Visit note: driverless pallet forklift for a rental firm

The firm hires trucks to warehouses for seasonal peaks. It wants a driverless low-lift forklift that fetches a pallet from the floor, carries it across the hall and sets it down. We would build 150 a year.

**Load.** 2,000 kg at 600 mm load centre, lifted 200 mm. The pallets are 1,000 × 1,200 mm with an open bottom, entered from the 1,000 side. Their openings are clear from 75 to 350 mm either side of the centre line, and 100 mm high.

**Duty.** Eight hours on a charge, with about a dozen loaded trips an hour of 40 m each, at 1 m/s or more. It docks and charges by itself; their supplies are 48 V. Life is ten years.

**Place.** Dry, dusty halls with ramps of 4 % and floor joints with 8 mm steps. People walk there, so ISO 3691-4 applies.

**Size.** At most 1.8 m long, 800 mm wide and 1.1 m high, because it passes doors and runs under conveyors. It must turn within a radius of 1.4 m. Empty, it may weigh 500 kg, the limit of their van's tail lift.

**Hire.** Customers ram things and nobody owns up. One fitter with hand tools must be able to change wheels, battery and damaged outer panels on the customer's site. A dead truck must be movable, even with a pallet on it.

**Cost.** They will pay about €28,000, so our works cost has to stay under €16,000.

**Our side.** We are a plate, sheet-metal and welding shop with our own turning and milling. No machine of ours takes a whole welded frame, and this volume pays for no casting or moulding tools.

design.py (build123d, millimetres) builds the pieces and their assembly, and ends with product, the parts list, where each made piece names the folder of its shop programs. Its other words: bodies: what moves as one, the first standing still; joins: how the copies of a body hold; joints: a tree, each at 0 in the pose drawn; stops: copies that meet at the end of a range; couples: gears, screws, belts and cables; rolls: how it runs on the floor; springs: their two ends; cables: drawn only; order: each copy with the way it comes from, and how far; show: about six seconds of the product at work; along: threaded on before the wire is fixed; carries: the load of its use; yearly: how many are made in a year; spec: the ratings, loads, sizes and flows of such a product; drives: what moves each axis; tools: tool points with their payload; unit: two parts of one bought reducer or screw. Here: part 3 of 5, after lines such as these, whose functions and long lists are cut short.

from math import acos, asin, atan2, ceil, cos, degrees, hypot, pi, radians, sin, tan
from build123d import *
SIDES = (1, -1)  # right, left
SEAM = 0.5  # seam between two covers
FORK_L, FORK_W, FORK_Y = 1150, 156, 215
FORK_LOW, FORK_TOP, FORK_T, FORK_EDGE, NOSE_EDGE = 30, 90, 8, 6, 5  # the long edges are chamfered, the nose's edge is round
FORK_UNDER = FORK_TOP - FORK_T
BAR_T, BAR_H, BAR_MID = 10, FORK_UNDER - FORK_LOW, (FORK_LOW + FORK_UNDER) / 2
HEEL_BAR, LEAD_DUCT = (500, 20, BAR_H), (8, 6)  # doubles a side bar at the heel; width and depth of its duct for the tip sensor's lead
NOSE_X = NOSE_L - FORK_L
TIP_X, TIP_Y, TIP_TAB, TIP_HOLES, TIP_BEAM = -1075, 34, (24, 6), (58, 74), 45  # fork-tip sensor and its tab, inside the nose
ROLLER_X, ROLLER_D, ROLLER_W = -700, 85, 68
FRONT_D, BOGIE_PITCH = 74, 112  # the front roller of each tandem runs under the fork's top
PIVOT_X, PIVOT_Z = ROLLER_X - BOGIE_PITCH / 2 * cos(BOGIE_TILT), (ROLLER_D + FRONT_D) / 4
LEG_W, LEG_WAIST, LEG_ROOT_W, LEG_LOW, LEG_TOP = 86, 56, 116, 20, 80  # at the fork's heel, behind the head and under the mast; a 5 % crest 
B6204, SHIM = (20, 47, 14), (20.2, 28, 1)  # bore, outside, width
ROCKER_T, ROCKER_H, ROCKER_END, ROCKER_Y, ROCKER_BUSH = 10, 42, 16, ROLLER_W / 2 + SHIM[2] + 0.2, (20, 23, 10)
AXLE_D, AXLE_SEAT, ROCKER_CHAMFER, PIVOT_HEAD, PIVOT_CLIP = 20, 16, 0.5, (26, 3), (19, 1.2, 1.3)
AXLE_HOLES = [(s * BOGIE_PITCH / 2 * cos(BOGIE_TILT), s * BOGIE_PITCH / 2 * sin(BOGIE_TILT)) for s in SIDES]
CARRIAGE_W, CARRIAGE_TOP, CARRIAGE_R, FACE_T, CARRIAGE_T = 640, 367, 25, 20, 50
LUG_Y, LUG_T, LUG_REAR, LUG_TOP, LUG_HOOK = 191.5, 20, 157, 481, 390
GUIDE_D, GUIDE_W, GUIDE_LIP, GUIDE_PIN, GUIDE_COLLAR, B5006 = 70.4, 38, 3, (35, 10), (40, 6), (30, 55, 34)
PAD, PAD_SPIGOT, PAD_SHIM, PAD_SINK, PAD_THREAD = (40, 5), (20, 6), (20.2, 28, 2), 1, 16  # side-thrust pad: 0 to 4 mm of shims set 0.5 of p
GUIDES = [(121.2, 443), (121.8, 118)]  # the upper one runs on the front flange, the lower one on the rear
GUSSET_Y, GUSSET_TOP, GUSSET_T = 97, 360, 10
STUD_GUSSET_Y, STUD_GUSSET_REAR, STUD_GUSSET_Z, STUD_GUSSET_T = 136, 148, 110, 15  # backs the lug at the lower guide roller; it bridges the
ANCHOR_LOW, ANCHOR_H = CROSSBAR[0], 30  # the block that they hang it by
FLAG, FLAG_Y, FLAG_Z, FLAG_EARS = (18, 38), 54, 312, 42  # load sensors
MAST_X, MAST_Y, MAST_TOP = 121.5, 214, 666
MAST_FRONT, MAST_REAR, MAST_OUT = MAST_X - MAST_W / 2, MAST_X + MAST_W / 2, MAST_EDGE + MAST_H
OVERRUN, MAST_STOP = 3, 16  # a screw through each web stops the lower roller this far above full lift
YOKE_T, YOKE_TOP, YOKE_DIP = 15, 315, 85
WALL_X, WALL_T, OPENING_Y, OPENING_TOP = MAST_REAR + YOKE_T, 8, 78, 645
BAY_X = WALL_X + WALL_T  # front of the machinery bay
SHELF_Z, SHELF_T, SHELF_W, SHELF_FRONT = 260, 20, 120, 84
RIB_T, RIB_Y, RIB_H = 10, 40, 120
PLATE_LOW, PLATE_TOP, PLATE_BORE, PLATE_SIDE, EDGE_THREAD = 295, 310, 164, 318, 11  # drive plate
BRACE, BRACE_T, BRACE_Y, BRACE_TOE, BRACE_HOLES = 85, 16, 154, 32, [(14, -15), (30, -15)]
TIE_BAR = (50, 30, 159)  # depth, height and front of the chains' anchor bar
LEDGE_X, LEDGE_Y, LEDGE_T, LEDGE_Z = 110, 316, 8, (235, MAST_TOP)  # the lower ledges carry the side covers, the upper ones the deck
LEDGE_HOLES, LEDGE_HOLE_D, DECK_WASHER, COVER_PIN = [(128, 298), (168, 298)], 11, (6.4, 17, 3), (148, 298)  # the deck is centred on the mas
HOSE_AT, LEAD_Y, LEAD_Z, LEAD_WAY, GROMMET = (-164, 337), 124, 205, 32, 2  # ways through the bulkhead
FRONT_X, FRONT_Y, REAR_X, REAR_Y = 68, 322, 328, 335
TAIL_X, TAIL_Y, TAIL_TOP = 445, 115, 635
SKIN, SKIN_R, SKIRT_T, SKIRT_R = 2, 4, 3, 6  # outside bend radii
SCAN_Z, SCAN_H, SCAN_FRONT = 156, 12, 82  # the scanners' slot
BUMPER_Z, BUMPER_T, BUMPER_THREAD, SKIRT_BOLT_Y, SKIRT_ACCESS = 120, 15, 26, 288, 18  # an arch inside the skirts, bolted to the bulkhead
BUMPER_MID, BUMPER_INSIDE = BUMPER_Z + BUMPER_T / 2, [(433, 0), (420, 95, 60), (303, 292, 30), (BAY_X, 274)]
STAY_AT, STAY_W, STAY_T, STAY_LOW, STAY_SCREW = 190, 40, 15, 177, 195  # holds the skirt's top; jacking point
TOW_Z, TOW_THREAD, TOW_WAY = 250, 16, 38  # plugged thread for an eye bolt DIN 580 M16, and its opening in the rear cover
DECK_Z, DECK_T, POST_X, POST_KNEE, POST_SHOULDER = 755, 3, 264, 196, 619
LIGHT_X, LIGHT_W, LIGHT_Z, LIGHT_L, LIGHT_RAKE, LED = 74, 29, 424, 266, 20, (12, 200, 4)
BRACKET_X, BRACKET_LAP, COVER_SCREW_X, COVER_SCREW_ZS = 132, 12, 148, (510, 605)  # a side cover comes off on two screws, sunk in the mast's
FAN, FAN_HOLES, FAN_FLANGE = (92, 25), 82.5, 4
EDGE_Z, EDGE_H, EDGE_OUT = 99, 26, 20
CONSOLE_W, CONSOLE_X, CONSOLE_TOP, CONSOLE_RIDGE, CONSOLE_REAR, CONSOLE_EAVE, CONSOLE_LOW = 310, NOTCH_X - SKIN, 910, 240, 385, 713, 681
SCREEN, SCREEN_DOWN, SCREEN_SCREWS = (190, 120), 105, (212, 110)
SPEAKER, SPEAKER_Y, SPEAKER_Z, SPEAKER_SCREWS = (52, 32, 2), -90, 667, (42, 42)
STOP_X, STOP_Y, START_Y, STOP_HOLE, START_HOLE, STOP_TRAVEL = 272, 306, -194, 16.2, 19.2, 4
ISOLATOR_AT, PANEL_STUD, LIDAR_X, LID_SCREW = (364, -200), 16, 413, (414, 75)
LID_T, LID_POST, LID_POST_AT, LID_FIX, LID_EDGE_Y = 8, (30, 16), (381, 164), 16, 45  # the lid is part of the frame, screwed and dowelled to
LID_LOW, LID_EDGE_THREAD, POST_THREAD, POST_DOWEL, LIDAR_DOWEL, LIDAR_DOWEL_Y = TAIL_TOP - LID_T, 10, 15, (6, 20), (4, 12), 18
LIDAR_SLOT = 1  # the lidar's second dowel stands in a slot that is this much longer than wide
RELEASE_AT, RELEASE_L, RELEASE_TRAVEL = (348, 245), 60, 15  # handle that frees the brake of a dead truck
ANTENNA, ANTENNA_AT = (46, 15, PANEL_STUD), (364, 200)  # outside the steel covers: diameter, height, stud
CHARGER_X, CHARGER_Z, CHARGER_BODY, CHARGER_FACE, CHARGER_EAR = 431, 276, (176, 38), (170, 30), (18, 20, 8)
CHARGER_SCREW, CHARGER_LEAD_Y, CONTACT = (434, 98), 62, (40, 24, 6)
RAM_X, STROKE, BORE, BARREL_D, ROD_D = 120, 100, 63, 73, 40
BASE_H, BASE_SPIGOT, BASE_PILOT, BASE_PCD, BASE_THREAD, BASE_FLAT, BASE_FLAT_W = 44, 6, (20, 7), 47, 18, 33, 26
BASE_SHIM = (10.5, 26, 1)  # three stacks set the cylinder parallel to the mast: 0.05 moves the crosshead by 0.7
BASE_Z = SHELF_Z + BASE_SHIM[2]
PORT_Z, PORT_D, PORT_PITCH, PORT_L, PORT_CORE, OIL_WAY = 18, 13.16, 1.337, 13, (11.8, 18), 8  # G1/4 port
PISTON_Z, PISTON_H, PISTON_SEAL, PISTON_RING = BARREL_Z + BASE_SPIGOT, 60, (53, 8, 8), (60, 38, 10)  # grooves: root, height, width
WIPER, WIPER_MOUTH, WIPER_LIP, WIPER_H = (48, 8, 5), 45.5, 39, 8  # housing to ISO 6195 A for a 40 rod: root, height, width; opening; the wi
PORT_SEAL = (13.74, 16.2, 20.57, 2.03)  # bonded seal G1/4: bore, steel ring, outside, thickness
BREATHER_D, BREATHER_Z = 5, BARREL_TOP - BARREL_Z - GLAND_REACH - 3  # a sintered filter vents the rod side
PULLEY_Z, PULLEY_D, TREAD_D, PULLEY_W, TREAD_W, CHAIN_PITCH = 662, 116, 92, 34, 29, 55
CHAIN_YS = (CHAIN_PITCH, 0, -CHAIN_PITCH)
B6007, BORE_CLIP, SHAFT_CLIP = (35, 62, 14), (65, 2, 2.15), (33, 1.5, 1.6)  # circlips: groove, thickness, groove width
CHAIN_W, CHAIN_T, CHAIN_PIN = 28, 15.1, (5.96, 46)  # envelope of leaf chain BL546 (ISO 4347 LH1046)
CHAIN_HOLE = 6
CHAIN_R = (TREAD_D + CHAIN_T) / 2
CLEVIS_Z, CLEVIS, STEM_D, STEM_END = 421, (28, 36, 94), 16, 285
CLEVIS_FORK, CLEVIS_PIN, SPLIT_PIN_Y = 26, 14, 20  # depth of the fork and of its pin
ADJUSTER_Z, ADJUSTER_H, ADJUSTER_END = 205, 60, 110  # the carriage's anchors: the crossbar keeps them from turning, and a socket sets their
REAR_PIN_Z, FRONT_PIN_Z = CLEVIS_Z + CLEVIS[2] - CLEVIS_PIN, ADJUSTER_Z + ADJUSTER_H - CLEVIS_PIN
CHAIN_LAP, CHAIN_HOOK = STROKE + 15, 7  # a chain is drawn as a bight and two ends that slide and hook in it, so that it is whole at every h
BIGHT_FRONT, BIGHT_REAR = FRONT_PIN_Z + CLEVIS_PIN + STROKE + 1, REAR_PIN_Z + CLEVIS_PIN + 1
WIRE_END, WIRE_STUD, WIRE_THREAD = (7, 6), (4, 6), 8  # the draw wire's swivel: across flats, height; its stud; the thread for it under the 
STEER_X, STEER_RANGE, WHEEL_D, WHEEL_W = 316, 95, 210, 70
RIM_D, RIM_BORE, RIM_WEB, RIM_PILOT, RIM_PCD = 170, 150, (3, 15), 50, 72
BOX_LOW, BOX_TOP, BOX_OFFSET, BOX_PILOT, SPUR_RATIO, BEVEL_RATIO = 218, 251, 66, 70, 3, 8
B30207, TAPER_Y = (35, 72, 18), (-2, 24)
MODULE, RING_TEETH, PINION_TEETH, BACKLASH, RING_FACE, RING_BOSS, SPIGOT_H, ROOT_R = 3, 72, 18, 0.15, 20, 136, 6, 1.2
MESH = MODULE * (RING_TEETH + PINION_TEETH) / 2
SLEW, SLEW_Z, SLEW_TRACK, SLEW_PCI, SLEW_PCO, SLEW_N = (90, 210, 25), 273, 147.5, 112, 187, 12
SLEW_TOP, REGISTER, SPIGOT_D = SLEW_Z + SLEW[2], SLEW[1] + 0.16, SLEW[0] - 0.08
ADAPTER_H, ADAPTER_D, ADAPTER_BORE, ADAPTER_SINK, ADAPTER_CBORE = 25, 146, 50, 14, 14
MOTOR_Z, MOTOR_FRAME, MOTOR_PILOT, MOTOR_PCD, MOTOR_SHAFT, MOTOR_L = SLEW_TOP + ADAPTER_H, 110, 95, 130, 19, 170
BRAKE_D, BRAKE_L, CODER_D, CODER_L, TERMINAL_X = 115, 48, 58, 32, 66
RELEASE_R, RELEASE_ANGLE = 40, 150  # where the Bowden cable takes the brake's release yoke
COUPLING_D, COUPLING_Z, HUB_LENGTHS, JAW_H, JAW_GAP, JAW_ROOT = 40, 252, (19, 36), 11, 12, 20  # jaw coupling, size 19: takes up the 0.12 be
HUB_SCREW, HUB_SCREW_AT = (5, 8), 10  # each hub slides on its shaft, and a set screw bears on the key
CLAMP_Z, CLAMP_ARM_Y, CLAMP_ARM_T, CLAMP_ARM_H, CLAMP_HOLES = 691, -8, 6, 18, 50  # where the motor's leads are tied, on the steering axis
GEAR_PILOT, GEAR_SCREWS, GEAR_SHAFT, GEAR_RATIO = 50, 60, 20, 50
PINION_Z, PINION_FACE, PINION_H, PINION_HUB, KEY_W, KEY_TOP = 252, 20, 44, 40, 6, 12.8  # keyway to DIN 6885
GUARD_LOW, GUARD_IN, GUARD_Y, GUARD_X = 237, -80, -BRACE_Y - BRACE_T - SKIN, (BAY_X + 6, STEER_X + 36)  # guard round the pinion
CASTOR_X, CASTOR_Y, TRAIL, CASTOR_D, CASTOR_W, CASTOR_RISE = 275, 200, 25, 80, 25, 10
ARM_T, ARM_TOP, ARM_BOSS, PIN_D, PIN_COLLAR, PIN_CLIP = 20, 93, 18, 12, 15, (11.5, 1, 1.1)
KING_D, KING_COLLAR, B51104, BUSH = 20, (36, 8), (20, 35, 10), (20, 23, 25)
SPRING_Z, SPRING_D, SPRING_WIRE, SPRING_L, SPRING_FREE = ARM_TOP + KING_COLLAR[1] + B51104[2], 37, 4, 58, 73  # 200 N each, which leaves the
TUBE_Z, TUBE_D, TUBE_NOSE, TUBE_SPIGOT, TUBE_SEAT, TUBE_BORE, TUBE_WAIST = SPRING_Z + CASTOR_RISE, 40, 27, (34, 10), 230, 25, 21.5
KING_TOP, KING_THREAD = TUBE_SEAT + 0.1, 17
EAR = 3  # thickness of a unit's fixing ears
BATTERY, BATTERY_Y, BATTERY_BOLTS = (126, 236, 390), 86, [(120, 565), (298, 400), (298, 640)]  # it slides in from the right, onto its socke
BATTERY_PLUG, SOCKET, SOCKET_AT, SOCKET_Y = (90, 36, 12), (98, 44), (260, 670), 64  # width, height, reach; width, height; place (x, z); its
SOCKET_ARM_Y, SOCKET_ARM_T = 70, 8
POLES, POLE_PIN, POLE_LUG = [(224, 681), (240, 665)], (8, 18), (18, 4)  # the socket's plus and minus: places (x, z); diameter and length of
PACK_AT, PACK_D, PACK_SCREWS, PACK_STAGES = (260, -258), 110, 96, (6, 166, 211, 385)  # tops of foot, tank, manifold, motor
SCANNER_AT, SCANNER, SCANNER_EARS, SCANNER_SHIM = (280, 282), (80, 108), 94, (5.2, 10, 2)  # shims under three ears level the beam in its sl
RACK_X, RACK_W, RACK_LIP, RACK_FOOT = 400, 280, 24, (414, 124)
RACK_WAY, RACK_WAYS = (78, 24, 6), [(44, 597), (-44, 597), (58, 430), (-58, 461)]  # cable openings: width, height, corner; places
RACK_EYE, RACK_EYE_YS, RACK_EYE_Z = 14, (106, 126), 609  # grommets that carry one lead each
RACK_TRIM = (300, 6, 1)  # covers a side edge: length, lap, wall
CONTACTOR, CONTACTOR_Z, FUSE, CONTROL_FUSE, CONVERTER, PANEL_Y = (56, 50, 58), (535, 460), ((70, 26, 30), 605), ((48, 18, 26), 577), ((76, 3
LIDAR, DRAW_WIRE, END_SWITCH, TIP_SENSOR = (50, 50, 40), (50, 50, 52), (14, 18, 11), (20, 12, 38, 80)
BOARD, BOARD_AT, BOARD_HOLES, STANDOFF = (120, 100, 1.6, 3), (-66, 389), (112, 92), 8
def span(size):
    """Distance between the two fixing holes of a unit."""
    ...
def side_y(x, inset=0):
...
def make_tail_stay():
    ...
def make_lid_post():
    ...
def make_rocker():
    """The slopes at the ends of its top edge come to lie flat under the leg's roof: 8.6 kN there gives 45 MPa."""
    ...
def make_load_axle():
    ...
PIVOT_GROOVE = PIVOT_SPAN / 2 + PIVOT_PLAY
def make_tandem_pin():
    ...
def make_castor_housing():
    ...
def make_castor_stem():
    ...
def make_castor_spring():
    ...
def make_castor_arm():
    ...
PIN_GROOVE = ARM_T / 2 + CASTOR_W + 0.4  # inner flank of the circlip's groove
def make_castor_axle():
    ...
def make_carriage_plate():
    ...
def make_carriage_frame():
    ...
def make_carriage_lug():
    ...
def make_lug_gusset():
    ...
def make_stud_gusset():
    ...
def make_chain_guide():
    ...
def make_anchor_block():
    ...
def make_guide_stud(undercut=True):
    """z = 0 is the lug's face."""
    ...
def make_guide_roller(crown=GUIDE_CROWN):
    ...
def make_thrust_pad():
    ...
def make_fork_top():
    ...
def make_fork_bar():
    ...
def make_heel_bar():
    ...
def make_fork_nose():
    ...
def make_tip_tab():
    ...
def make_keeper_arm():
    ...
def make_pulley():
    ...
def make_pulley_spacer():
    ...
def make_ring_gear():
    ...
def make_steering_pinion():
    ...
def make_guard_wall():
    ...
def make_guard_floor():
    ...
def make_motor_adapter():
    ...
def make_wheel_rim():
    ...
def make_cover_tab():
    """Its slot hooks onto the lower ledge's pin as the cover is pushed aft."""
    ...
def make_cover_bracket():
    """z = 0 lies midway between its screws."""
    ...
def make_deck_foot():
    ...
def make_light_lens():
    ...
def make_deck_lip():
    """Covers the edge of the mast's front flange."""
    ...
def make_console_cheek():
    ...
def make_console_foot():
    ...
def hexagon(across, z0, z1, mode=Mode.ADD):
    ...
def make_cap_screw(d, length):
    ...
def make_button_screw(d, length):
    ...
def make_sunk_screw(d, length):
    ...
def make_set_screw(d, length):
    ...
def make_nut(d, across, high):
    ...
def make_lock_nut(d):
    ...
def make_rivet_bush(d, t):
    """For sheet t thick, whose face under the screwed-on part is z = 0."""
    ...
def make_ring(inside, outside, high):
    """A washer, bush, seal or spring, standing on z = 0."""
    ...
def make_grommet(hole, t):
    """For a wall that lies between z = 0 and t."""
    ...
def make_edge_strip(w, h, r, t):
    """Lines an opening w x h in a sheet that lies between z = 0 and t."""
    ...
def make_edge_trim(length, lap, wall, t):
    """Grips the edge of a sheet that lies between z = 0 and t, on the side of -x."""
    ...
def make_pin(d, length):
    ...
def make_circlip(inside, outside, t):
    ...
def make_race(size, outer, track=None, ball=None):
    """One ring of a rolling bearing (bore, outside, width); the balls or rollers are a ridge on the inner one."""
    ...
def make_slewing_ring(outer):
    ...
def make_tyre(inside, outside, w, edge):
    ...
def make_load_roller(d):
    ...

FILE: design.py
def make_castor_wheel():
    with BuildPart() as wheel:
        half = [(PIN_D / 2, CASTOR_W / 2), (9, CASTOR_W / 2), (9, CASTOR_W / 2 - 1), (CASTOR_D / 2, CASTOR_W / 2 - 1, 3)]
        revolve(lathe(both_sides(half, 1)), axis=Axis.Z)
    return wheel.part


def make_chain():  # its links aren't drawn
    """The bight of a leaf chain, as it lies over a pulley at the origin."""
    with BuildPart() as chain:
        inner, outer = TREAD_D / 2, TREAD_D / 2 + CHAIN_T
        front, rear = BIGHT_FRONT - PULLEY_Z, BIGHT_REAR - PULLEY_Z
        with BuildSketch(Plane.XZ):
            with BuildLine():
                Polyline((-outer, 0), (-outer, front), (-inner, front), (-inner, 0))
                Polyline((outer, 0), (outer, rear), (inner, rear), (inner, 0))
                for r in (inner, outer):
                    ThreePointArc((-r, 0), (0, r), (r, 0))
            make_face()
        extrude(amount=CHAIN_W / 2, both=True)
        with Locations((-CHAIN_R, 0, front), (CHAIN_R, 0, rear)):
            Box(CHAIN_T - 1, CHAIN_W - 4, CHAIN_HOOK, align=ON_FLOOR, mode=Mode.SUBTRACT)
            with Locations((0, 0, CHAIN_HOOK)):
                Box(CHAIN_T - 1, CHAIN_W - 1, CHAIN_LAP - CHAIN_HOOK, align=ON_FLOOR, mode=Mode.SUBTRACT)
    return chain.part


def make_chain_end():
    """The origin is its last pin hole."""
    with BuildPart() as end:
        r = CHAIN_T / 2
        prism(outline(both_sides([(r, -r, r - 0.1), (r, CLEVIS_PIN)]), Plane.XZ.offset(CHAIN_W / 2)), CHAIN_W, way=(0, 1, 0))
        Box(CHAIN_T - 1.4, CHAIN_W - 4.4, CLEVIS_PIN + CHAIN_LAP, align=ON_FLOOR)
        with Locations((0, 0, BIGHT_FRONT - FRONT_PIN_Z + CHAIN_HOOK + 0.1)):
            Box(CHAIN_T - 1.4, CHAIN_W - 1.4, CHAIN_HOOK - 0.1, align=ON_FLOOR)
        bore(CHAIN_HOLE, [facing((0, 0, 0), (0, 1, 0))])
    return end.part


def make_chain_anchor(high, stem):  # the comb that meshes with the chain's leaves is drawn as one slot
    with BuildPart() as anchor:
        deep, wide, _ = CLEVIS
        Box(deep, wide, high, align=ON_FLOOR)
        chamfer(anchor.edges().filter_by(Axis.Y), 3)
        with Locations((0, 0, high - CLEVIS_FORK)):
            Box(deep, CHAIN_W + 0.2, high, align=ON_FLOOR, mode=Mode.SUBTRACT)
        bore(CHAIN_HOLE, [facing((0, 0, high - CLEVIS_PIN), (0, 1, 0))])
        peg(STEM_D, -stem, 0)
    return anchor.part


def make_chain_pin():
    with BuildPart() as pin:
        Cylinder(CHAIN_PIN[0] / 2, CHAIN_PIN[1])
        chamfer(pin.edges().filter_by(GeomType.CIRCLE), 0.5)
        bore(1.6, [facing((0, 0, s * SPLIT_PIN_Y), (0, 1, 0)) for s in SIDES])
    return pin.part


def make_split_pin():
    """With its legs opened; the origin is the middle of the pin that it locks."""
    with BuildPart() as pin:
        peg(1.4, -4, 4)
        with Locations((0, 0, 4.6)):
            Torus(1.1, 0.35, rotation=(90, 0, 0))
        with Locations((0, 0, -3.7)):
            Box(6, 1.4, 0.7)
    return pin.part


def make_rod_wiper():
    """Drawn free; its lip stands out of the gland."""
    with BuildPart() as wiper:
        heel, root, neck = ROD_D / 2 + 0.3, WIPER[0] / 2, WIPER_MOUTH / 2 - 0.3
        revolve(lathe([(heel, 0), (root, 0), (root, WIPER[2]), (neck, WIPER[2]), (ROD_D / 2 + 0.6, WIPER_H), (WIPER_LIP / 2, WIPER_H - 0.5), (heel, WIPER[2] - 1)]), axis=Axis.Z)
    return wiper.part


def make_breather():
    """z = 0 is the barrel's outside."""
    with BuildPart() as breather:
        peg(BREATHER_D, -4, 0)
        hexagon(8, 0, 4)
        peg(6.5, 4, 5)
        peg(2.5, -4, 3, mode=Mode.SUBTRACT)
    return breather.part


def make_piston_seal():
    """U-cup with its lips toward the oil, drawn free."""
    with BuildPart() as seal:
        root, lip, high = PISTON_SEAL[0] / 2, BORE / 2 + 0.7, PISTON_SEAL[2] - 0.6
        revolve(lathe([(root, 0), (root + 1.6, 0), (root + 2.7, high / 2), (lip - 1.9, 0), (lip, 0), (lip, 2), (BORE / 2 - 0.1, high), (root, high)]), axis=Axis.Z)
    return seal.part


def make_port_seal_lip():
    """Drawn free."""
    with BuildPart() as lip:
        r, ring, t = PORT_SEAL[0] / 2, PORT_SEAL[1] / 2, PORT_SEAL[3]
        revolve(lathe([(r, 0.6), (r + 0.3, -0.3), (r + 0.6, -0.3), (ring, 0), (ring, t), (r + 0.6, t + 0.3), (r + 0.3, t + 0.3), (r, t - 0.6)]), axis=Axis.Z)
    return lip.part


def make_burst_valve():
    """z = 0 is the port's face."""
    with BuildPart() as valve:
        peg(PORT_D, 2 - PORT_L, PORT_SEAL[3])
        hexagon(22, PORT_SEAL[3], 22)
        peg(17, 22, 42)
        bore(6, [(0, 0)])
    return valve.part


# ---------------------------------------------------------------- bought drives

AXLE_Z = WHEEL_D / 2
WHEEL_AXIS = facing((0, 0, AXLE_Z), (0, 1, 0))
FLANGE_Y = RIM_WEB[1] - WHEEL_W / 2
SPUR_R, SPUR_Z, CROWN_R = BOX_OFFSET / (1 + SPUR_RATIO), (223, 235), 56


def make_gearbox_housing():
    with BuildPart() as housing:
        prism(outline(both_sides([(66, -66, 65.9), (66, 20, 60), (54, BOX_OFFSET + 54, 53)]), Plane.XY.offset(BOX_LOW)), BOX_TOP - BOX_LOW)
        prism(outline(both_sides([(62, AXLE_Z - 62, 61.9), (62, AXLE_Z + 30, 40), (44, BOX_LOW + 1)]), Plane.XZ.offset(-40)), 48, way=(0, 1, 0))
        peg(BOX_PILOT - 0.04, BOX_TOP, BOX_TOP + SPIGOT_H)
        with Locations(WHEEL_AXIS):
            peg(92, TAPER_Y[0] - 2, 41)
            peg(2 * CROWN_R + 3, 44, 78, mode=Mode.SUBTRACT)
            peg(B30207[1] - 8, TAPER_Y[0], 44, mode=Mode.SUBTRACT)
            peg(B30207[0] + 0.2, TAPER_Y[0] - 2, TAPER_Y[0], mode=Mode.SUBTRACT)
            for y in TAPER_Y:
                peg(B30207[1], y, y + B30207[2], mode=Mode.SUBTRACT)
        for y, r in ((0, SPUR_R), (BOX_OFFSET, BOX_OFFSET - SPUR_R)):
            peg(2 * r + 2, SPUR_Z[0] - 0.1, SPUR_Z[1] + 0.1, (0, y), Mode.SUBTRACT)
        peg(30.1, SPUR_Z[1], BOX_TOP, mode=Mode.SUBTRACT)
        peg(COUPLING_D + 4, BOX_TOP, BOX_TOP + SPIGOT_H, mode=Mode.SUBTRACT)
        peg(20.1, AXLE_Z + CROWN_R - 4, SPUR_Z[0], (0, BOX_OFFSET), Mode.SUBTRACT)
        blind(8, 14, [(x, y, BOX_TOP) for x, y in RING_HOLES])
    return housing.part


def make_gearbox_output():
    """Wheel flange, shaft and crown wheel; z lies along the axle."""
    with BuildPart() as shaft:
        pilot, r, face = RIM_PILOT / 2 - 0.02, B30207[0] / 2, BOX_OFFSET - CROWN_R / BEVEL_RATIO - 0.3
        revolve(lathe([(0, FLANGE_Y - 10), (pilot, FLANGE_Y - 10, -1), (pilot, FLANGE_Y), (45, FLANGE_Y), (45, FLANGE_Y + 15), (r, FLANGE_Y + 15), (r, 46), (CROWN_R, 46), (CROWN_R, face), (CROWN_R - 12, face + 1.5), (CROWN_R - 12, 52), (0, 52)]), axis=Axis.Z)
        blind(10, 15, [(x, y, FLANGE_Y + 15) for x, y in RIM_HOLES])
    return shaft.part


def make_gearbox_layshaft():
    with BuildPart() as shaft:
        heel, r = AXLE_Z + CROWN_R, CROWN_R / BEVEL_RATIO
        revolve(lathe([(0, heel - 12), (r - 1.5, heel - 12), (r, heel), (r, heel + 2), (10, heel + 2), (10, SPUR_Z[0]), (BOX_OFFSET - SPUR_R - 0.2, SPUR_Z[0]), (BOX_OFFSET - SPUR_R - 0.2, SPUR_Z[1]), (0, SPUR_Z[1])]), axis=Axis.Z)
    return shaft.part


def make_gearbox_input():
    with BuildPart() as shaft:
        r, top = MOTOR_SHAFT / 2 - 0.005, COUPLING_Z + HUB_LENGTHS[0]
        revolve(lathe([(0, SPUR_Z[0]), (SPUR_R, SPUR_Z[0]), (SPUR_R, SPUR_Z[1]), (15, SPUR_Z[1]), (15, COUPLING_Z), (r, COUPLING_Z), (r, top, -1), (0, top)]), axis=Axis.Z)
        prism(oblong(0, 12, -KEY_W / 2, KEY_W / 2, plane=Plane.XY.offset(COUPLING_Z + 1)), HUB_LENGTHS[0] - 3)
    return shaft.part


def jaws(count, start, z0, z1):
    """Sectors of 30 degrees round the coupling's rim."""
    sector = lathe([(JAW_ROOT / 2 + 1, z0), (COUPLING_D / 2, z0), (COUPLING_D / 2, z1), (JAW_ROOT / 2 + 1, z1)])
    for k in range(count):
        revolve(Rot(0, 0, start + 360 * k / count - 15) * sector, axis=Axis.Z, revolution_arc=30)


HUB_SCREW_MOUTH = (COUPLING_D / 2, 0, -HUB_SCREW_AT)


def make_coupling_hub(length, start):
    """Its jaws stand on z = 0."""
    with BuildPart() as hub:
        peg(COUPLING_D, -length, 0)
        jaws(3, start, 0, JAW_H)
        bore(MOTOR_SHAFT, [(0, 0)])
        prism(oblong(0, 12.3, -KEY_W / 2, KEY_W / 2), -length, Mode.SUBTRACT)
        blind(HUB_SCREW[0], COUPLING_D / 2, [facing(HUB_SCREW_MOUTH, AFT)])
    return hub.part


def make_coupling_spider():
    with BuildPart() as spider:
        jaws(6, 30, 0, JAW_GAP)
        peg(JAW_ROOT + 2, 0, JAW_GAP)
        bore(JAW_ROOT - 4, [(0, 0)])
    return spider.part


def square(size, cut, z):
    return oblong(-size / 2, size / 2, -size / 2, size / 2, cut, Plane.XY.offset(z))


def make_traction_housing():
    with BuildPart() as housing:
        prism(square(MOTOR_FRAME, -6, 0), 12)
        prism(square(MOTOR_FRAME, -30, 12), MOTOR_L - 12)
        peg(MOTOR_PILOT - 0.04, -3.5, 0)
        with Locations((TERMINAL_X - 6, 0, MOTOR_L - 22)):
            Box(28, 40, 30)  # terminal box with its keyed plugs
        peg(100, 20, MOTOR_L - 20, mode=Mode.SUBTRACT)
        bore(25.1, [(0, 0)])
        bore(CLEAR[8], MOTOR_HOLES)
    return housing.part


def make_traction_rotor():
    with BuildPart() as rotor:
        r, top = MOTOR_SHAFT / 2 - 0.005, MOTOR_L + BRAKE_L + CODER_L - 8
        revolve(lathe([(0, -40), (r, -40, -1), (r, -4), (12.5, -4), (12.5, 20.1), (30, 20.1), (30, MOTOR_L - 20.1), (12.5, MOTOR_L - 20.1), (12.5, MOTOR_L), (7, MOTOR_L), (7, top), (0, top)]), axis=Axis.Z)
        prism(oblong(0, 12, -KEY_W / 2, KEY_W / 2, plane=Plane.XY.offset(-37)), 28)
    return rotor.part


def make_traction_brake():
    with BuildPart() as brake:
        r = BRAKE_D / 2
        revolve(lathe([(r - 8, 0), (r, 0), (r, BRAKE_L, -2), (12, BRAKE_L), (12, 7.4), (r - 8, 7.4)]), axis=Axis.Z)
        with Locations(Rot(0, 0, RELEASE_ANGLE)):  # hand release: two studs, and the yoke that the Bowden cable lifts
            with Locations((0, RELEASE_R, BRAKE_L), (0, -RELEASE_R, BRAKE_L)):
                Cylinder(4.5, 6, align=ON_FLOOR)
        revolve(Rot(0, 0, RELEASE_ANGLE - 90) * lathe([(RELEASE_R + u, BRAKE_L + v) for u, v in ((-6, 1), (6, 1), (6, 5), (-6, 5))]), axis=Axis.Z, revolution_arc=180)
    return brake.part


def make_traction_encoder():
    with BuildPart() as encoder:
        revolve(lathe([(7.05, 0), (CODER_D / 2, 0), (CODER_D / 2, CODER_L, 3), (0, CODER_L), (0, CODER_L - 7), (7.05, CODER_L - 7)]), axis=Axis.Z)
    return encoder.part


GEAR_NOSE = PINION_Z + PINION_H - PLATE_TOP  # shoulder of the steering gearmotor's shaft


def make_steering_case():
    with BuildPart() as case:
        prism(square(80, -4, 0), 10)
        peg(GEAR_PILOT - 0.04, -12, 0)
        peg(72, 10, 90)
        prism(square(60, -9, 90), 120)
        peg(54, 210, 236)  # absolute safety encoder
        with Locations((36, 0, 185)):
            Box(14, 22, 22)  # keyed plugs of motor and encoder
        with Locations((30, 0, 223)):
            Box(14, 14, 14)
        for d, z0, z1 in ((25.1, -12, 20), (62, 20, 78), (14.1, 78, 204), (33, 105, 195)):
            peg(d, z0, z1, mode=Mode.SUBTRACT)
        bore(CLEAR[6], grid((GEAR_SCREWS, GEAR_SCREWS)))
    return case.part


def make_steering_output():
    with BuildPart() as shaft:
        r, end = GEAR_SHAFT / 2 - 0.005, GEAR_NOSE - PINION_H + 1
        revolve(lathe([(0, end), (r, end, -1), (r, GEAR_NOSE), (12.5, GEAR_NOSE), (12.5, 20.1), (30, 20.1), (30, 62), (0, 62)]), axis=Axis.Z)
        prism(oblong(0, 12.5, -KEY_W / 2, KEY_W / 2, plane=Plane.XY.offset(end + 4)), 36)
        blind(6, 16, [facing((0, 0, end), (0, 0, -1))])
    return shaft.part


def make_steering_rotor():
    with BuildPart() as rotor:
        revolve(lathe([(0, 62.2), (7, 62.2), (7, 105.1), (16, 105.1), (16, 194.9), (7, 194.9), (7, 203), (0, 203)]), axis=Axis.Z)
    return rotor.part


PACK_PORT = (-32, 70)


def make_power_pack():
    with BuildPart() as pack:
        foot, tank, manifold, motor = PACK_STAGES
        r = PACK_D / 2
        prism(square(PACK_SCREWS + 20, 8, 0), foot)
        revolve(lathe([(0, foot), (r, foot), (r, tank, 6), (r - 8, tank), (r - 8, tank + 4), (r, tank + 4), (r, manifold), (r - 4, manifold), (r - 4, motor, 10), (0, motor)]), axis=Axis.Z)
        peg(PACK_D - 6, foot + 2, tank - 4, mode=Mode.SUBTRACT)  # oil tank
        peg(50, tank - 50, tank)  # gear pump
        peg(22, tank + 8, manifold - 8, PACK_PORT)  # pressure port, G1/4
        prism(outline([(-12, 40), PACK_PORT, (-38, 28)], Plane.XY.offset(tank + 12)), 20)
        with Locations(facing((0, 0, tank + 24), (1, 0, 0))):
            peg(32, r - 5, r + 26)  # coil of the lowering valve
        with Locations((0, r - 2, motor - 40)):
            Box(44, 20, 24)  # terminals
        bore(CLEAR[8], grid((PACK_SCREWS, PACK_SCREWS)))
    return pack.part


# ---------------------------------------------------------------- bought electrics

def ears(distance, wide=14, z=0):
    prism(oblong(-distance / 2 - 7, distance / 2 + 7, -wide / 2, wide / 2, 3, Plane.XY.offset(z)), EAR)


def make_unit(size, fins=0, studs=0, plugs=0):
    """A cased unit on two ears, with its cooling fins, terminal studs or keyed plugs."""
    wide, high, deep = size
    with BuildPart() as unit:
        ears(span(size), min(high, 24))
        prism(oblong(-wide / 2, wide / 2, -high / 2, high / 2, 2), deep - 8 * bool(studs or plugs))
        if fins:
            with Locations((0, 0, deep)):
                with GridLocations(wide / (fins + 1), 0, fins, 1):
                    Box(wide / (fins + 1) / 2, high, 16, mode=Mode.SUBTRACT)
        for k in range(studs):
            peg(12, EAR, deep, ((k - (studs - 1) / 2) * wide / 2, 0))
        for k in range(plugs):
            with Locations(((k - (plugs - 1) / 2) * wide / plugs, 0, EAR)):
                Box(wide / plugs - 5, high / 2, deep - EAR, align=ON_FLOOR)
        bore(CLEAR[4], pair(span(size)))
    return unit.part


def make_wire_end():
    """z = 0 is the face that it is screwed to."""
    with BuildPart() as end:
        hexagon(WIRE_END[0], 0, WIRE_END[1])
        peg(WIRE_STUD[0], -WIRE_STUD[1], 0)
    return end.part


def battery_bolts(deep=0):
    return [(deep, y - BATTERY_Y, z - PLATE_TOP) for y, z in BATTERY_BOLTS]


def make_battery():
    with BuildPart() as battery:
        deep, wide, high = BATTERY
        prism(oblong(0, deep, 0, wide, 4), high)
        prism(oblong(deep / 2 - 20, deep / 2 + 20, 60, wide - 60, 10, Plane.XY.offset(high - 18)), 18, Mode.SUBTRACT)  # grip to carry it by
        prism(oblong(20, deep - 20, high / 2 - 18, high / 2 + 18, 10, Plane.XZ.offset(-wide)), 18, Mode.SUBTRACT, (0, -1, 0))  # grip to draw it out by
        with Locations((SOCKET_AT[0] - BAY_X, 0, SOCKET_AT[1] - PLATE_TOP)):
            Box(BATTERY_PLUG[0], 2 * BATTERY_PLUG[2], BATTERY_PLUG[1])
        blind(POLE_PIN[0], BATTERY_PLUG[2], [facing((x - BAY_X, -BATTERY_PLUG[2], z - PLATE_TOP), (0, -1, 0)) for x, z in POLES])
        blind(8, 15, [facing(at, (-1, 0, 0)) for at in battery_bolts()])
    return battery.part


def make_battery_socket():
    """z = 0 is its back. Its contacts float 2 each way."""
    with BuildPart() as socket:
        (w, h), (plug_w, plug_h, reach), gap = SOCKET, BATTERY_PLUG, BATTERY_Y - SOCKET_Y
        prism(oblong(-w / 2, w / 2, -h / 2, h / 2, 2), gap - 2)
        ears(span(SOCKET), 24, SOCKET_ARM_Y + SOCKET_ARM_T - SOCKET_Y)
        prism(oblong(-plug_w / 2 - 2, plug_w / 2 + 2, -plug_h / 2 - 2, plug_h / 2 + 2, plane=Plane.XY.offset(gap - reach)), reach, Mode.SUBTRACT)
        bore(CLEAR[4], pair(span(SOCKET)))
        with Locations(*[(x - SOCKET_AT[0], SOCKET_AT[1] - z) for x, z in POLES]):
            add(make_socket_pole(), mode=Mode.SUBTRACT)
    return socket.part


def make_socket_pole():
    with BuildPart() as pole:
        (d, length), (lug_d, lug_t) = POLE_PIN, POLE_LUG
        revolve(lathe([(0, 0), (lug_d / 2, 0), (lug_d / 2, lug_t), (d / 2, lug_t), (d / 2, length, -2), (0, length)]), axis=Axis.Z)
    return pole.part


def make_scanner():
    with BuildPart() as scanner:
        wide, high = SCANNER
        ears(SCANNER_EARS, 24, -EAR)
        prism(oblong(-12, 12, -SCANNER_EARS / 2 - 7, 0, 3, Plane.XY.offset(-EAR)), EAR)
        prism(square(wide, 8, -high), high)
        low = SCAN_Z - PLATE_LOW + SCANNER_SHIM[2] - 16
        revolve(lathe([(0, low), (27, low, 3), (36, -high), (0, -high)]), axis=Axis.Z)
        bore(CLEAR[5], SCANNER_FEET)
    return scanner.part


def make_lidar():
    with BuildPart() as lidar:
        add(make_unit(LIDAR))
        revolve(lathe([(0, LIDAR[2]), (23, LIDAR[2]), (20, LIDAR[2] + 30, 3), (0, LIDAR[2] + 30)]), axis=Axis.Z)
        (hole_at, slot_at), seat = pair(2 * LIDAR_DOWEL_Y), LIDAR_DOWEL[0] + 0.02
        with BuildSketch():
            with Locations(hole_at):
                Circle(seat / 2)
            with Locations(slot_at):
                SlotCenterToCenter(LIDAR_SLOT, seat)
        extrude(amount=5, mode=Mode.SUBTRACT)
    return lidar.part


def make_inset_sensor(wide, high, reach, distance, behind):
    """A sensor that reaches forward through the carriage plate and is screwed to its back."""
    with BuildPart() as sensor:
        ears(distance)
        prism(oblong(-wide / 2, wide / 2, -high / 2, high / 2, 1.5, Plane.XY.offset(-reach)), reach + behind)
        bore(CLEAR[4], pair(distance))
    return sensor.part


def make_tip_sensor():
    with BuildPart() as sensor:
        wide, deep, low, high = TIP_SENSOR
        prism(oblong(-wide / 2, wide / 2, low, high, 2), deep)
        peg(7, -1, 0, (0, TIP_BEAM))  # its beam passes under the tab and through the nose's window
        bore(CLEAR[3], [(0, z) for z in TIP_HOLES])
    return sensor.part


def make_stop_body():
    with BuildPart() as body:
        revolve(lathe([(0, -38), (7, -38), (7, -16), (8, -16), (8, 0), (11, 0), (11, 4, 1), (6.55, 4), (6.55, -10), (0, -10)]), axis=Axis.Z)
    return body.part


def make_stop_head():
    with BuildPart() as head:
        revolve(lathe([(0, STOP_TRAVEL - 10), (6.5, STOP_TRAVEL - 10), (6.5, 4 + STOP_TRAVEL), (11, 4 + STOP_TRAVEL), (18.5, 28, 6), (18.5, 33, 2), (0, 33)]), axis=Axis.Z)
    return head.part


def make_start_button():
    with BuildPart() as button:
        revolve(lathe([(0, -34), (8, -34), (8, -16), (9.5, -16), (9.5, 0), (11.5, 0), (11.5, 2, -0.8), (8, 2), (8, 1.5), (0, 1.5)]), axis=Axis.Z)
    return button.part


def make_isolator():
    with BuildPart() as isolator:
        revolve(lathe([(0, -58), (22, -58, 3), (22, 0), (11, 0), (11, PANEL_STUD), (0, PANEL_STUD)]), axis=Axis.Z)
        Box(20, 6, PANEL_STUD + 18, align=ON_FLOOR)  # its key
    return isolator.part


def make_release_guide():
    """z = 0 is the lid's top."""
    with BuildPart() as guide:
        revolve(lathe([(0, -RELEASE_L), (5, -RELEASE_L, -1), (5, -PANEL_STUD), (6, -PANEL_STUD), (6, 0), (10, 0), (10, 8, -1), (3.05, 8), (3.05, -40), (0, -40)]), axis=Axis.Z)
    return guide.part


def make_release_handle():
    with BuildPart() as handle:
        revolve(lathe([(0, -39), (3, -39), (3, 8), (5, 8), (5, 26, 3), (15, 26, 3), (15, 36, 4), (0, 36)]), axis=Axis.Z)
    return handle.part


def make_antenna():
    with BuildPart() as antenna:
        d, high, stud = ANTENNA
        revolve(lathe([(0, -stud), (6, -stud), (6, 0), (d / 2, 0), (d / 2, high, 6), (0, high)]), axis=Axis.Z)
    return antenna.part


def make_display():
    with BuildPart() as display:
        w, h = SCREEN[0] / 2, SCREEN[1] / 2
        prism(oblong(-w - 18, w + 18, -h - 10, h + 10, 6), 4)
        prism(oblong(2 - w, w - 2, 2 - h, h - 2, 4), -20)
        prism(oblong(8 - w, w - 8, 8 - h, h - 8, 1, Plane.XY.offset(3.5)), 1, Mode.SUBTRACT)
        bore(CLEAR[4], grid(SCREEN_SCREWS))
    return display.part


def make_speaker():
    with BuildPart() as speaker:
        wide, deep, flange = SPEAKER
        prism(square(wide, 5, 0), flange)
        revolve(lathe([(0, flange), (24, flange), (15, 18), (20, 18), (20, deep), (0, deep)]), axis=Axis.Z)
        revolve(lathe([(0, 0), (21, 0), (0, 8)]), axis=Axis.Z, mode=Mode.SUBTRACT)
        bore(CLEAR[3], grid(SPEAKER_SCREWS))
    return speaker.part


def make_fan():
    with BuildPart() as fan:
        for z in (0, FAN[1] - FAN_FLANGE):
            prism(square(FAN[0], 4, z), FAN_FLANGE)
        peg(FAN[0] - 1, 0, FAN[1])
        bore(FAN[0] - 4, [(0, 0)])
        peg(36, 1, FAN[1])
        with Locations((0, 0, FAN[1] - 2)):
            Box(FAN[0], 5, FAN_FLANGE)
            Box(5, FAN[0], FAN_FLANGE)
        with Locations((0, 0, FAN[1] / 2 - 1)):
            with PolarLocations(28, 7):
                Box(26, 1.5, 20, rotation=(45, 0, 0))
        bore(4.3, grid((FAN_HOLES, FAN_HOLES)))
    return fan.part


CONTACT_FACE = TAIL_X - SEAM - CHARGER_X


def make_charging_block():
    """z runs aft from its back."""
    with BuildPart() as block:
        (w, h), (deep, wide, t), body = CHARGER_BODY, CHARGER_EAR, TAIL_INNER[0] - SEAM - CHARGER_X
        prism(oblong(-w / 2, w / 2, -h / 2, h / 2), body)
        prism(oblong(-CHARGER_FACE[0] / 2, CHARGER_FACE[0] / 2, -CHARGER_FACE[1] / 2, CHARGER_FACE[1] / 2, 4), CONTACT_FACE - SEAM)
        prism(oblong(-w / 2 - wide, w / 2 + wide, h / 2 - t, h / 2, plane=Plane.XY.offset(body - deep)), deep)
        bore(CLEAR[5], [facing((y, 0, x - CHARGER_X), (0, 1, 0)) for x, y in CHARGER_HOLES])
        with Locations(*pair(2 * CHARGER_LEAD_Y)):
            add(make_charging_contact(), mode=Mode.SUBTRACT)
    return block.part


def make_charging_contact():
    with BuildPart() as contact:
        w, h, t = CONTACT
        prism(oblong(-w / 2, w / 2, -h / 2, h / 2, 4, Plane.XY.offset(CONTACT_FACE - t)), t)
        peg(6, -9, CONTACT_FACE - t)
        hexagon(10, -5, 0)
    return contact.part

def make_led_strip():
    with BuildPart() as strip:
        Box(*LED, align=ON_FLOOR)
    return strip.part


def make_standoff():
    with BuildPart() as standoff:
        hexagon(5.5, 0, STANDOFF)
        peg(3, -6, 0)
        peg(3, STANDOFF - 6, STANDOFF, mode=Mode.SUBTRACT)
    return standoff.part


def make_right_safety_edge():
    with BuildPart() as edge:
        path = [(TAIL_X, 2), *SKIRT_PATH[1:3], (FRONT_X + SKIRT_R, side_y(FRONT_X + SKIRT_R))]
        turns = [corner(path[max(k - 1, 0)], p, path[min(k + 1, 3)]) for k, p in enumerate(path)]
        with BuildLine(Plane.XY.offset(EDGE_Z)) as way:
            for turn, following in zip(turns, turns[1:]):
                Line(turn[-1], following[0])
                if len(following) == 3:
                    ThreePointArc(*following)
        h = EDGE_H / 2
        sweep(outline([(TAIL_X, EDGE_Z - h), (TAIL_X + EDGE_OUT, EDGE_Z - h, h), (TAIL_X + EDGE_OUT, EDGE_Z + h, h), (TAIL_X, EDGE_Z + h)], Plane.XZ.offset(-2)), way.line)
        blind(5, SKIRT_T + 9, edge_screws(1))
    return edge.part


def make_left_safety_edge():
    return mirror(make_right_safety_edge(), about=Plane.XZ)


# ---------------------------------------------------------------- places

UP, DOWN, AFT, FORE, RIGHT, LEFT = (0, 0, 1), (0, 0, -1), (1, 0, 0), (-1, 0, 0), (0, 1, 0), (0, -1, 0)


def across(x, y=0, z=0):
    """Place of a plate that stands across the truck, its front face at x."""
    return Plane.YZ.location * Pos(y, z, x)


def along(y, t, side=1, x=0, z=0):
    """Place of a plate, t thick, that stands along the truck with its inner face at side * y."""
    return Pos(x, y + t if side > 0 else -y, z) * Plane.XZ.location


def lying(z, t, side=1):
    """Place of a flat plate with its underside at z; on the left side it is turned over."""
    return Pos(0, 0, z) if side > 0 else Pos(0, 0, z + t) * Rot(180, 0, 0)


def on_axle(x, y, z, side=1):
    """Place of a round piece whose z axis lies across the truck."""
    return Pos(x, y, z) * Rot(-90 * side, 0, 0)


def downward(x, y, z):
    return Pos(x, y, z) * Rot(180, 0, 0)


STEER = Pos(STEER_X, 0, 0)
WHEEL = STEER * WHEEL_AXIS
HUB_PLACES = [STEER * Pos(0, 0, COUPLING_Z + HUB_LENGTHS[0]), downward(STEER_X, 0, COUPLING_Z + HUB_LENGTHS[0] + JAW_GAP)]
PINION = Pos(STEER_X, -MESH, PLATE_TOP)
PORT = on_axle(RAM_X, -BASE_FLAT, BASE_Z + PORT_Z, -1)
FORKS = [s * FORK_Y for s in SIDES]
CASTORS = [s * CASTOR_Y for s in SIDES]
GUIDE_PLACES = [on_axle(x, s * (LUG_Y + LUG_T), z, s) for s in SIDES for x, z in GUIDES]
TANDEMS = [Pos(PIVOT_X, y, PIVOT_Z) for y in FORKS]
ROLLER_PLACES = [tandem * on_axle(x, 0, z) for x, z in AXLE_HOLES for tandem in TANDEMS]  # the two in the windows, then the front two
CHAIN_PINS = [Pos(RAM_X + s * CHAIN_R, y, z) for s, z in zip(SIDES, (REAR_PIN_Z, FRONT_PIN_Z)) for y in CHAIN_YS]
SCANNER_PLACES = [Pos(SCANNER_AT[0], s * SCANNER_AT[1], PLATE_LOW - SCANNER_SHIM[2]) * Rot(0, 0, 90 - 90 * s) for s in SIDES]
STAY_PLACES = [Plane(origin=p.origin, x_dir=Vector(UP).cross(p.z_dir), z_dir=p.z_dir).location for s in SIDES for p in [on_flank(STAY_AT, 0, s, SKIRT_T + STAY_T)]]
RACK_BACK, BOARD_X = RACK_X + SKIN, RACK_X + SKIN + STANDOFF
STEM_X, CASTOR_Z = RAM_X + CHAIN_R, CASTOR_D / 2
LENS_PLACES = [on_side(LIGHT_X, LIGHT_Z, s, 0 if s < 0 else -SKIN).location * (Rot(180, 0, 0) if s > 0 else Pos()) for s in SIDES]
COVER_SCREWS = [(COVER_SCREW_X, s, z) for s in SIDES for z in COVER_SCREW_ZS]
DECK_SCREWS = [downward(x, s * y, MAST_TOP - LEDGE_T) for s in SIDES for x, y in LEDGE_HOLES]
FAN_PLACE = FAN_PLANE.location * Pos(0, 0, -SKIN) * Rot(180, 0, 0)
SPEAKER_PLACE = across(CONSOLE_REAR - SKIN, SPEAKER_Y, SPEAKER_Z) * Rot(180, 0, 0)


def on_yoke(y, z, out=0):
    return Plane(origin=(MAST_REAR - out, y, z), x_dir=UP, z_dir=FORE).location


if __name__ == "__main__":
    leg, rib, brace, ledge, stay, post, rail = make_leg(), make_shelf_rib(), make_plate_brace(), make_cover_ledge(), make_tail_stay(), make_lid_post(), make_bumper_rail()
    axle, roller, front_roller, shim, rocker, rocker_bush = make_load_axle(), make_load_roller(ROLLER_D), make_load_roller(FRONT_D), make_ring(*SHIM), make_rocker(), make_ring(*ROCKER_BUSH)
    tandem_pin, tandem_clip = make_tandem_pin(), make_circlip(PIVOT_CLIP[0], 23.4, PIVOT_CLIP[1])
    roller_inner, roller_outer = make_race(B6204, False), make_race(B6204, True)
    pulley_inner, pulley_outer = make_race(B6007, False), make_race(B6007, True)
    tube, stem, arm, castor_axle, castor_wheel = make_castor_housing(), make_castor_stem(), make_castor_arm(), make_castor_axle(), make_castor_wheel()
    bush, thrust, spring, stem_washer = make_ring(*BUSH), make_ring(*B51104), make_castor_spring(), make_ring(8.4, 24, 2)
    castor_clip, bore_clip, shaft_clip = make_circlip(PIN_CLIP[0], 16, PIN_CLIP[1]), make_circlip(55, *BORE_CLIP[:2]), make_circlip(SHAFT_CLIP[0], 41, SHAFT_CLIP[1])
    lug, gusset, fork_top, bar, heel_bar, nose, tip_tab = make_carriage_lug(), make_lug_gusset(), make_fork_top(), make_fork_bar(), make_heel_bar(), make_fork_nose(), make_tip_tab()
    guide_stud, guide_inner, guide_outer, guide = make_guide_stud(), make_race(B5006, False), make_race(B5006, True), make_guide_roller()
    pad, pad_shim, pad_screw = make_thrust_pad(), make_ring(*PAD_SHIM), make_sunk_screw(8, 25)
    pulley, spacer, chain, chain_end, chain_pin, split_pin = make_pulley(), make_pulley_spacer(), make_chain(), make_chain_end(), make_chain_pin(), make_split_pin()
    anchor, adjuster = make_chain_anchor(CLEVIS[2], CLEVIS_Z - STEM_END), make_chain_anchor(ADJUSTER_H, ADJUSTER_Z - ADJUSTER_END)
    nut, lock_nut, adjuster_nut = make_nut(STEM_D, 24, 14.8), make_nut(STEM_D, 24, 8), make_lock_nut(STEM_D)
    cone, cup, keeper_arm, scanner_shim = make_race(B30207, False), make_race(B30207, True), make_keeper_arm(), make_ring(*SCANNER_SHIM)
    mast_grommet, wall_grommet, plate_grommet = make_grommet(LEAD_WAY, YOKE_T + WALL_T), make_grommet(LEAD_WAY, WALL_T), make_grommet(PLATE_WAY_D, PLATE_TOP - PLATE_LOW)
    tab, lens, led, lip, cheek, console_foot = make_cover_tab(), make_light_lens(), make_led_strip(), make_deck_lip(), make_console_cheek(), make_console_foot()
    scanner, tip_sensor, flag, end_switch, contactor = make_scanner(), make_tip_sensor(), make_inset_sensor(*FLAG, FACE_T + 2, FLAG_EARS, 10), make_unit(END_SWITCH), make_unit(CONTACTOR, studs=2)
    stop_body, stop_head, stop_nut, contact, standoff, cover_pin = make_stop_body(), make_stop_head(), make_nut(16, 20, 4), make_charging_contact(), make_standoff(), make_set_screw(6, 16)
    post_dowel, lidar_dowel, hub_screw = make_pin(*POST_DOWEL), make_pin(*LIDAR_DOWEL), make_set_screw(*HUB_SCREW)
    stud_gusset, bracket, deck_foot, deck_washer, base_shim = make_stud_gusset(), make_cover_bracket(), make_deck_foot(), make_ring(*DECK_WASHER), make_ring(*BASE_SHIM)
    cover_screw, brace_screw, tow_plug, stud_nut = make_sunk_screw(5, 20), make_sunk_screw(8, 30), make_set_screw(TOW_THREAD, 16), make_nut(12, 17, 4)
    lead_grommet, rack_trim = make_grommet(RACK_EYE, SKIN), make_edge_trim(*RACK_TRIM, SKIN)
    cap = {size: make_cap_screw(*size) for size in [(3, 6), (3, 16), (4, 10), (5, 10), (5, 16), (5, 20), (6, 16), (6, 20), (8, 16), (8, 20), (8, 25), (8, 45), (8, 70), (10, 25), (10, 30), (10, 35), (16, 40)]}
    button = {size: make_button_screw(*size) for size in [(3, 10), (4, 8), (4, 10), (4, 12), (4, 16), (5, 10), (8, 16)]}
    rivet = {size: make_rivet_bush(*size) for size in [(3, SKIN), (4, SKIN), (5, SKIN), (4, DECK_T), (5, DECK_T)]}
    fan_nut, speaker_nut, rack_strip = make_lock_nut(4), make_lock_nut(3), make_edge_strip(*RACK_WAY, SKIN)
    assembly = Compound(children=[
        across(WALL_X) * make_bulkhead(),  # Bulkhead-1
        *[Pos(0, y, LEG_LOW) * leg for y in FORKS],  # Leg
        across(MAST_REAR) * make_mast_yoke(),  # Mast yoke-1
        Pos(MAST_X, MAST_OUT, LEG_TOP) * Rot(0, 0, 180) * make_right_mast_channel(),  # Right mast channel-1
        Pos(MAST_X, -MAST_OUT, LEG_TOP) * make_left_mast_channel(),  # Left mast channel-1
        *[on_axle(MAST_X, s * MAST_OUT, MAST_STOP_Z, s) * cap[MAST_STOP, 40] for s in SIDES],  # Mast stop
        Pos(RAM_X, 0, SHELF_Z - SHELF_T) * make_cylinder_shelf(),  # Cylinder shelf-1
        *[along(RIB_Y, RIB_T, s, MAST_REAR, SHELF_Z - SHELF_T) * rib for s in SIDES],  # Shelf rib
        Pos(0, 0, PLATE_LOW) * make_drive_plate(),  # Drive plate-1
        *[along(BRACE_Y, BRACE_T, s, BAY_X, PLATE_LOW) * brace for s in SIDES],  # Plate brace
        *[facing((MAST_REAR, y, z), FORE) * cap[8, 45] for y, z in PLATE_BOLTS],  # Plate screw
        *[Pos(x, y, PLATE_TOP - (SINK[8] - SUNK_HEAD[8][0]) / 2) * brace_screw for x, y in BRACE_BOLTS],  # Brace screw
        Pos(TIE_BAR[2], 0, PLATE_TOP) * make_anchor_bar(),  # Anchor bar-1
        across(BAY_X) * make_chain_guard(),  # Chain guard-1
        across(BAY_X) * make_gear_guard(),  # Gear guard-1
        *[lying(z - LEDGE_T, LEDGE_T, s) * ledge for s in SIDES for z in LEDGE_Z],  # Cover ledge
        Pos() * make_right_skirt(),  # Right skirt-1
        Pos() * make_left_skirt(),  # Left skirt-1
        *[lying(BUMPER_Z, BUMPER_T, s) * rail for s in SIDES],  # Bumper rail
        *[facing((WALL_X, s * SKIRT_BOLT_Y, BUMPER_MID), FORE) * cap[10, 30] for s in SIDES],  # Bumper screw
        *[place * stay for place in STAY_PLACES],  # Tail stay
        *[on_flank(STAY_AT, TOW_Z, s, SKIRT_T).location * tow_plug for s in SIDES],  # Tow plug
        *[on_flank(STAY_AT, STAY_SCREW, s).location * button[8, 16] for s in SIDES],  # Skirt screw
        *[Pos(LID_POST_AT[0], s * LID_POST_AT[1], PLATE_TOP) * post for s in SIDES],  # Lid post
        Pos(0, CLAMP_ARM_Y, 0) * Plane.XZ.location * make_cable_arm(),  # Cable arm-1
        along(SOCKET_ARM_Y, SOCKET_ARM_T) * make_socket_arm(),  # Socket arm-1
        *[across(MAST_REAR, y, z) * mast_grommet for y, z in MAST_WAYS],  # Mast grommet
        across(WALL_X, *HOSE_AT) * wall_grommet,  # Wall grommet-1
        *[Pos(x, y, PLATE_LOW) * plate_grommet for x, y in PLATE_WAYS],  # Plate grommet
        *[Pos(CASTOR_X, y, 0) * tube for y in CASTORS],  # Castor housing
        Pos() * make_right_safety_edge(),  # Right safety edge-1
        Pos() * make_left_safety_edge(),  # Left safety edge-1
        *[place * cap[5, 10] for s in SIDES for place in edge_screws(s)],  # Edge screw
        across(CHARGER_X, 0, CHARGER_Z) * make_charging_block(),  # Charging block-1
        *[across(CHARGER_X, s * CHARGER_LEAD_Y, CHARGER_Z) * contact for s in SIDES],  # Charging contact
        *[downward(x, y, PLATE_LOW - CHARGER_EAR[2]) * cap[5, 20] for x, y in CHARGER_HOLES],  # Charger screw

        *[place * roller for place in ROLLER_PLACES[:2]],  # Load roller
        *[place * front_roller for place in ROLLER_PLACES[2:]],  # Front roller
        *[place * Pos(0, 0, (s * (ROLLER_W - B6204[2]) - B6204[2]) / 2) * roller_outer for place in ROLLER_PLACES for s in SIDES],  # Roller outer ring
        *[place * Pos(0, 0, (s * (ROLLER_W - B6204[2]) - B6204[2]) / 2) * roller_inner for place in ROLLER_PLACES for s in SIDES],  # Roller inner ring
        *[place * Pos(0, 0, (s * (ROLLER_W / 2 + ROCKER_Y) - SHIM[2]) / 2) * shim for place in ROLLER_PLACES for s in SIDES],  # Roller shim
        *[place * axle for place in ROLLER_PLACES],  # Load axle
        *[tandem * along(ROCKER_Y, ROCKER_T, s) * rocker for tandem in TANDEMS for s in SIDES],  # Rocker
        *[tandem * along(ROCKER_Y, ROCKER_T, s) * rocker_bush for tandem in TANDEMS for s in SIDES],  # Rocker bush
        *[on_axle(PIVOT_X, y, PIVOT_Z, -1) * tandem_pin for y in FORKS],  # Tandem pin
        *[on_axle(PIVOT_X, y - PIVOT_GROOVE - 0.05, PIVOT_Z, -1) * tandem_clip for y in FORKS],  # Tandem circlip

        *[Pos(CASTOR_X, y, z) * bush for y in CASTORS for z in (TUBE_Z, TUBE_SEAT - BUSH[2])],  # Castor bush
        *[Pos(CASTOR_X, y, ARM_TOP) * stem for y in CASTORS],  # Castor stem
        *[along(y - ARM_T / 2, ARM_T, 1, CASTOR_X) * arm for y in CASTORS],  # Castor arm
        *[on_axle(CASTOR_X + TRAIL, y, CASTOR_Z) * castor_axle for y in CASTORS],  # Castor axle
        *[on_axle(CASTOR_X + TRAIL, y + s * ((ARM_T + CASTOR_W) / 2 + 0.2), CASTOR_Z) * castor_wheel for y in CASTORS for s in SIDES],  # Castor wheel
        *[on_axle(CASTOR_X + TRAIL, y + s * (PIN_GROOVE + 0.05), CASTOR_Z, s) * castor_clip for y in CASTORS for s in SIDES],  # Castor circlip
        *[Pos(CASTOR_X, y, SPRING_Z - B51104[2]) * thrust for y in CASTORS],  # Thrust bearing
        *[Pos(CASTOR_X, y, SPRING_Z) * spring for y in CASTORS],  # Castor spring
        *[Pos(CASTOR_X, y, KING_TOP) * stem_washer for y in CASTORS],  # Stem washer
        *[Pos(CASTOR_X, y, KING_TOP + 2) * cap[8, 16] for y in CASTORS],  # Stem screw

        STEER * Pos(0, 0, SLEW_Z) * make_slewing_ring(True),  # Slewing outer ring-1
        STEER * Pos(0, 0, SLEW_Z) * make_slewing_ring(False),  # Slewing inner ring-1
        *[downward(x, y, SLEW_Z + 8.6) * cap[8, 25] for x, y in SLEW_HOLES],  # Slewing screw
        STEER * Pos(0, 0, BOX_TOP) * make_ring_gear(),  # Ring gear-1
        STEER * Pos(0, 0, SLEW_TOP) * make_motor_adapter(),  # Motor adapter-1
        *[STEER * Pos(x, y, MOTOR_Z - ADAPTER_SINK) * cap[8, 70] for x, y in RING_HOLES],  # Ring screw
        STEER * make_gearbox_housing(),  # Gearbox housing-1
        STEER * make_gearbox_input(),  # Gearbox input-1
        HUB_PLACES[0] * make_coupling_hub(HUB_LENGTHS[0], 0),  # Gearbox hub-1
        HUB_PLACES[0] * make_coupling_spider(),  # Coupling spider-1
        HUB_PLACES[1] * make_coupling_hub(HUB_LENGTHS[1], 60),  # Motor hub-1
        *[place * facing(HUB_SCREW_MOUTH, AFT) * hub_screw for place in HUB_PLACES],  # Hub screw
        STEER * Pos(0, BOX_OFFSET, 0) * make_gearbox_layshaft(),  # Gearbox layshaft-1
        WHEEL * make_gearbox_output(),  # Gearbox output-1
        *[WHEEL * Pos(0, 0, y) * cup for y in TAPER_Y],  # Gearbox bearing cup
        *[WHEEL * Pos(0, 0, y) * cone for y in TAPER_Y],  # Gearbox bearing cone
        WHEEL * Pos(0, 0, -WHEEL_W / 2) * make_wheel_rim(),  # Wheel rim-1
        WHEEL * Pos(0, 0, -WHEEL_W / 2) * make_tyre(RIM_D, WHEEL_D, WHEEL_W, 6),  # Drive tyre-1
        *[WHEEL * downward(x, y, RIM_WEB[0] - WHEEL_W / 2) * cap[10, 25] for x, y in RIM_HOLES],  # Wheel screw
        STEER * Pos(0, 0, MOTOR_Z) * make_traction_housing(),  # Traction motor housing-1
        STEER * Pos(0, 0, MOTOR_Z + 30) * make_ring(61, 100, MOTOR_L - 60),  # Traction stator-1
        STEER * Pos(0, 0, MOTOR_Z) * make_traction_rotor(),  # Traction rotor-1
        STEER * Pos(0, 0, MOTOR_Z + MOTOR_L) * make_traction_brake(),  # Traction brake-1
        STEER * Pos(0, 0, MOTOR_Z + MOTOR_L + 0.2) * make_ring(14, BRAKE_D - 20, 7),  # Traction brake disc-1
        STEER * Pos(0, 0, MOTOR_Z + MOTOR_L + BRAKE_L) * make_traction_encoder(),  # Traction encoder-1
        *[STEER * Pos(x, y, MOTOR_Z + 12) * cap[8, 25] for x, y in MOTOR_HOLES],  # Motor screw
        PINION * make_steering_case(),  # Steering gearmotor-1
        PINION * make_steering_output(),  # Steering output-1
        PINION * make_steering_rotor(),  # Steering rotor-1
        *[Pos(x, y, PLATE_TOP + 10) * cap[6, 20] for x, y in GEAR_HOLES],  # Gearmotor screw
        Pos(STEER_X, -MESH, PINION_Z) * make_steering_pinion(),  # Steering pinion-1
        Pos(STEER_X, -MESH, PINION_Z - 3) * make_ring(CLEAR[6], 26, 3),  # Pinion washer-1
        downward(STEER_X, -MESH, PINION_Z - 3) * cap[6, 16],  # Pinion screw-1
        Pos() * make_guard_wall(),  # Guard wall-1
        Pos(0, 0, GUARD_LOW) * make_guard_floor(),  # Guard floor-1
        *[place * cap[5, 10] for place in GUARD_SCREWS],  # Guard screw

        across(0) * make_carriage_plate(),  # Carriage plate-1
        across(FACE_T) * make_carriage_frame(),  # Carriage frame-1
        *[Pos(0, y, FORK_UNDER) * fork_top for y in FORKS],  # Fork top
        *[Pos(NOSE_X, y + s * (FORK_W - BAR_T) / 2, BAR_MID) * Rot(90 - 90 * s, 0, 0) * bar for y in FORKS for s in SIDES],  # Fork bar
        *[Pos(CARRIAGE_T, y + s * ((FORK_W - HEEL_BAR[1]) / 2 - BAR_T), BAR_MID) * Rot(90 - 90 * s, 0, 0) * heel_bar for y in FORKS for s in SIDES],  # Heel bar
        *[Pos(0, y, FORK_LOW) * nose for y in FORKS],  # Fork nose
        *[across(TIP_X, y + TIP_Y) * tip_tab for y in FORKS],  # Tip tab
        *[along(LUG_Y, LUG_T, s) * lug for s in SIDES],  # Carriage lug
        *[lying(GUSSET_TOP - GUSSET_T, GUSSET_T, s) * gusset for s in SIDES],  # Lug gusset
        *[lying(STUD_GUSSET_Z, STUD_GUSSET_T, s) * stud_gusset for s in SIDES],  # Stud gusset
        Pos(0, 0, CARRIAGE_TOP) * make_chain_guide(),  # Chain guide-1
        Pos(CARRIAGE_T, 0, ANCHOR_LOW) * make_anchor_block(),  # Anchor block-1
        *[place * guide_stud for place in GUIDE_PLACES],  # Guide stud
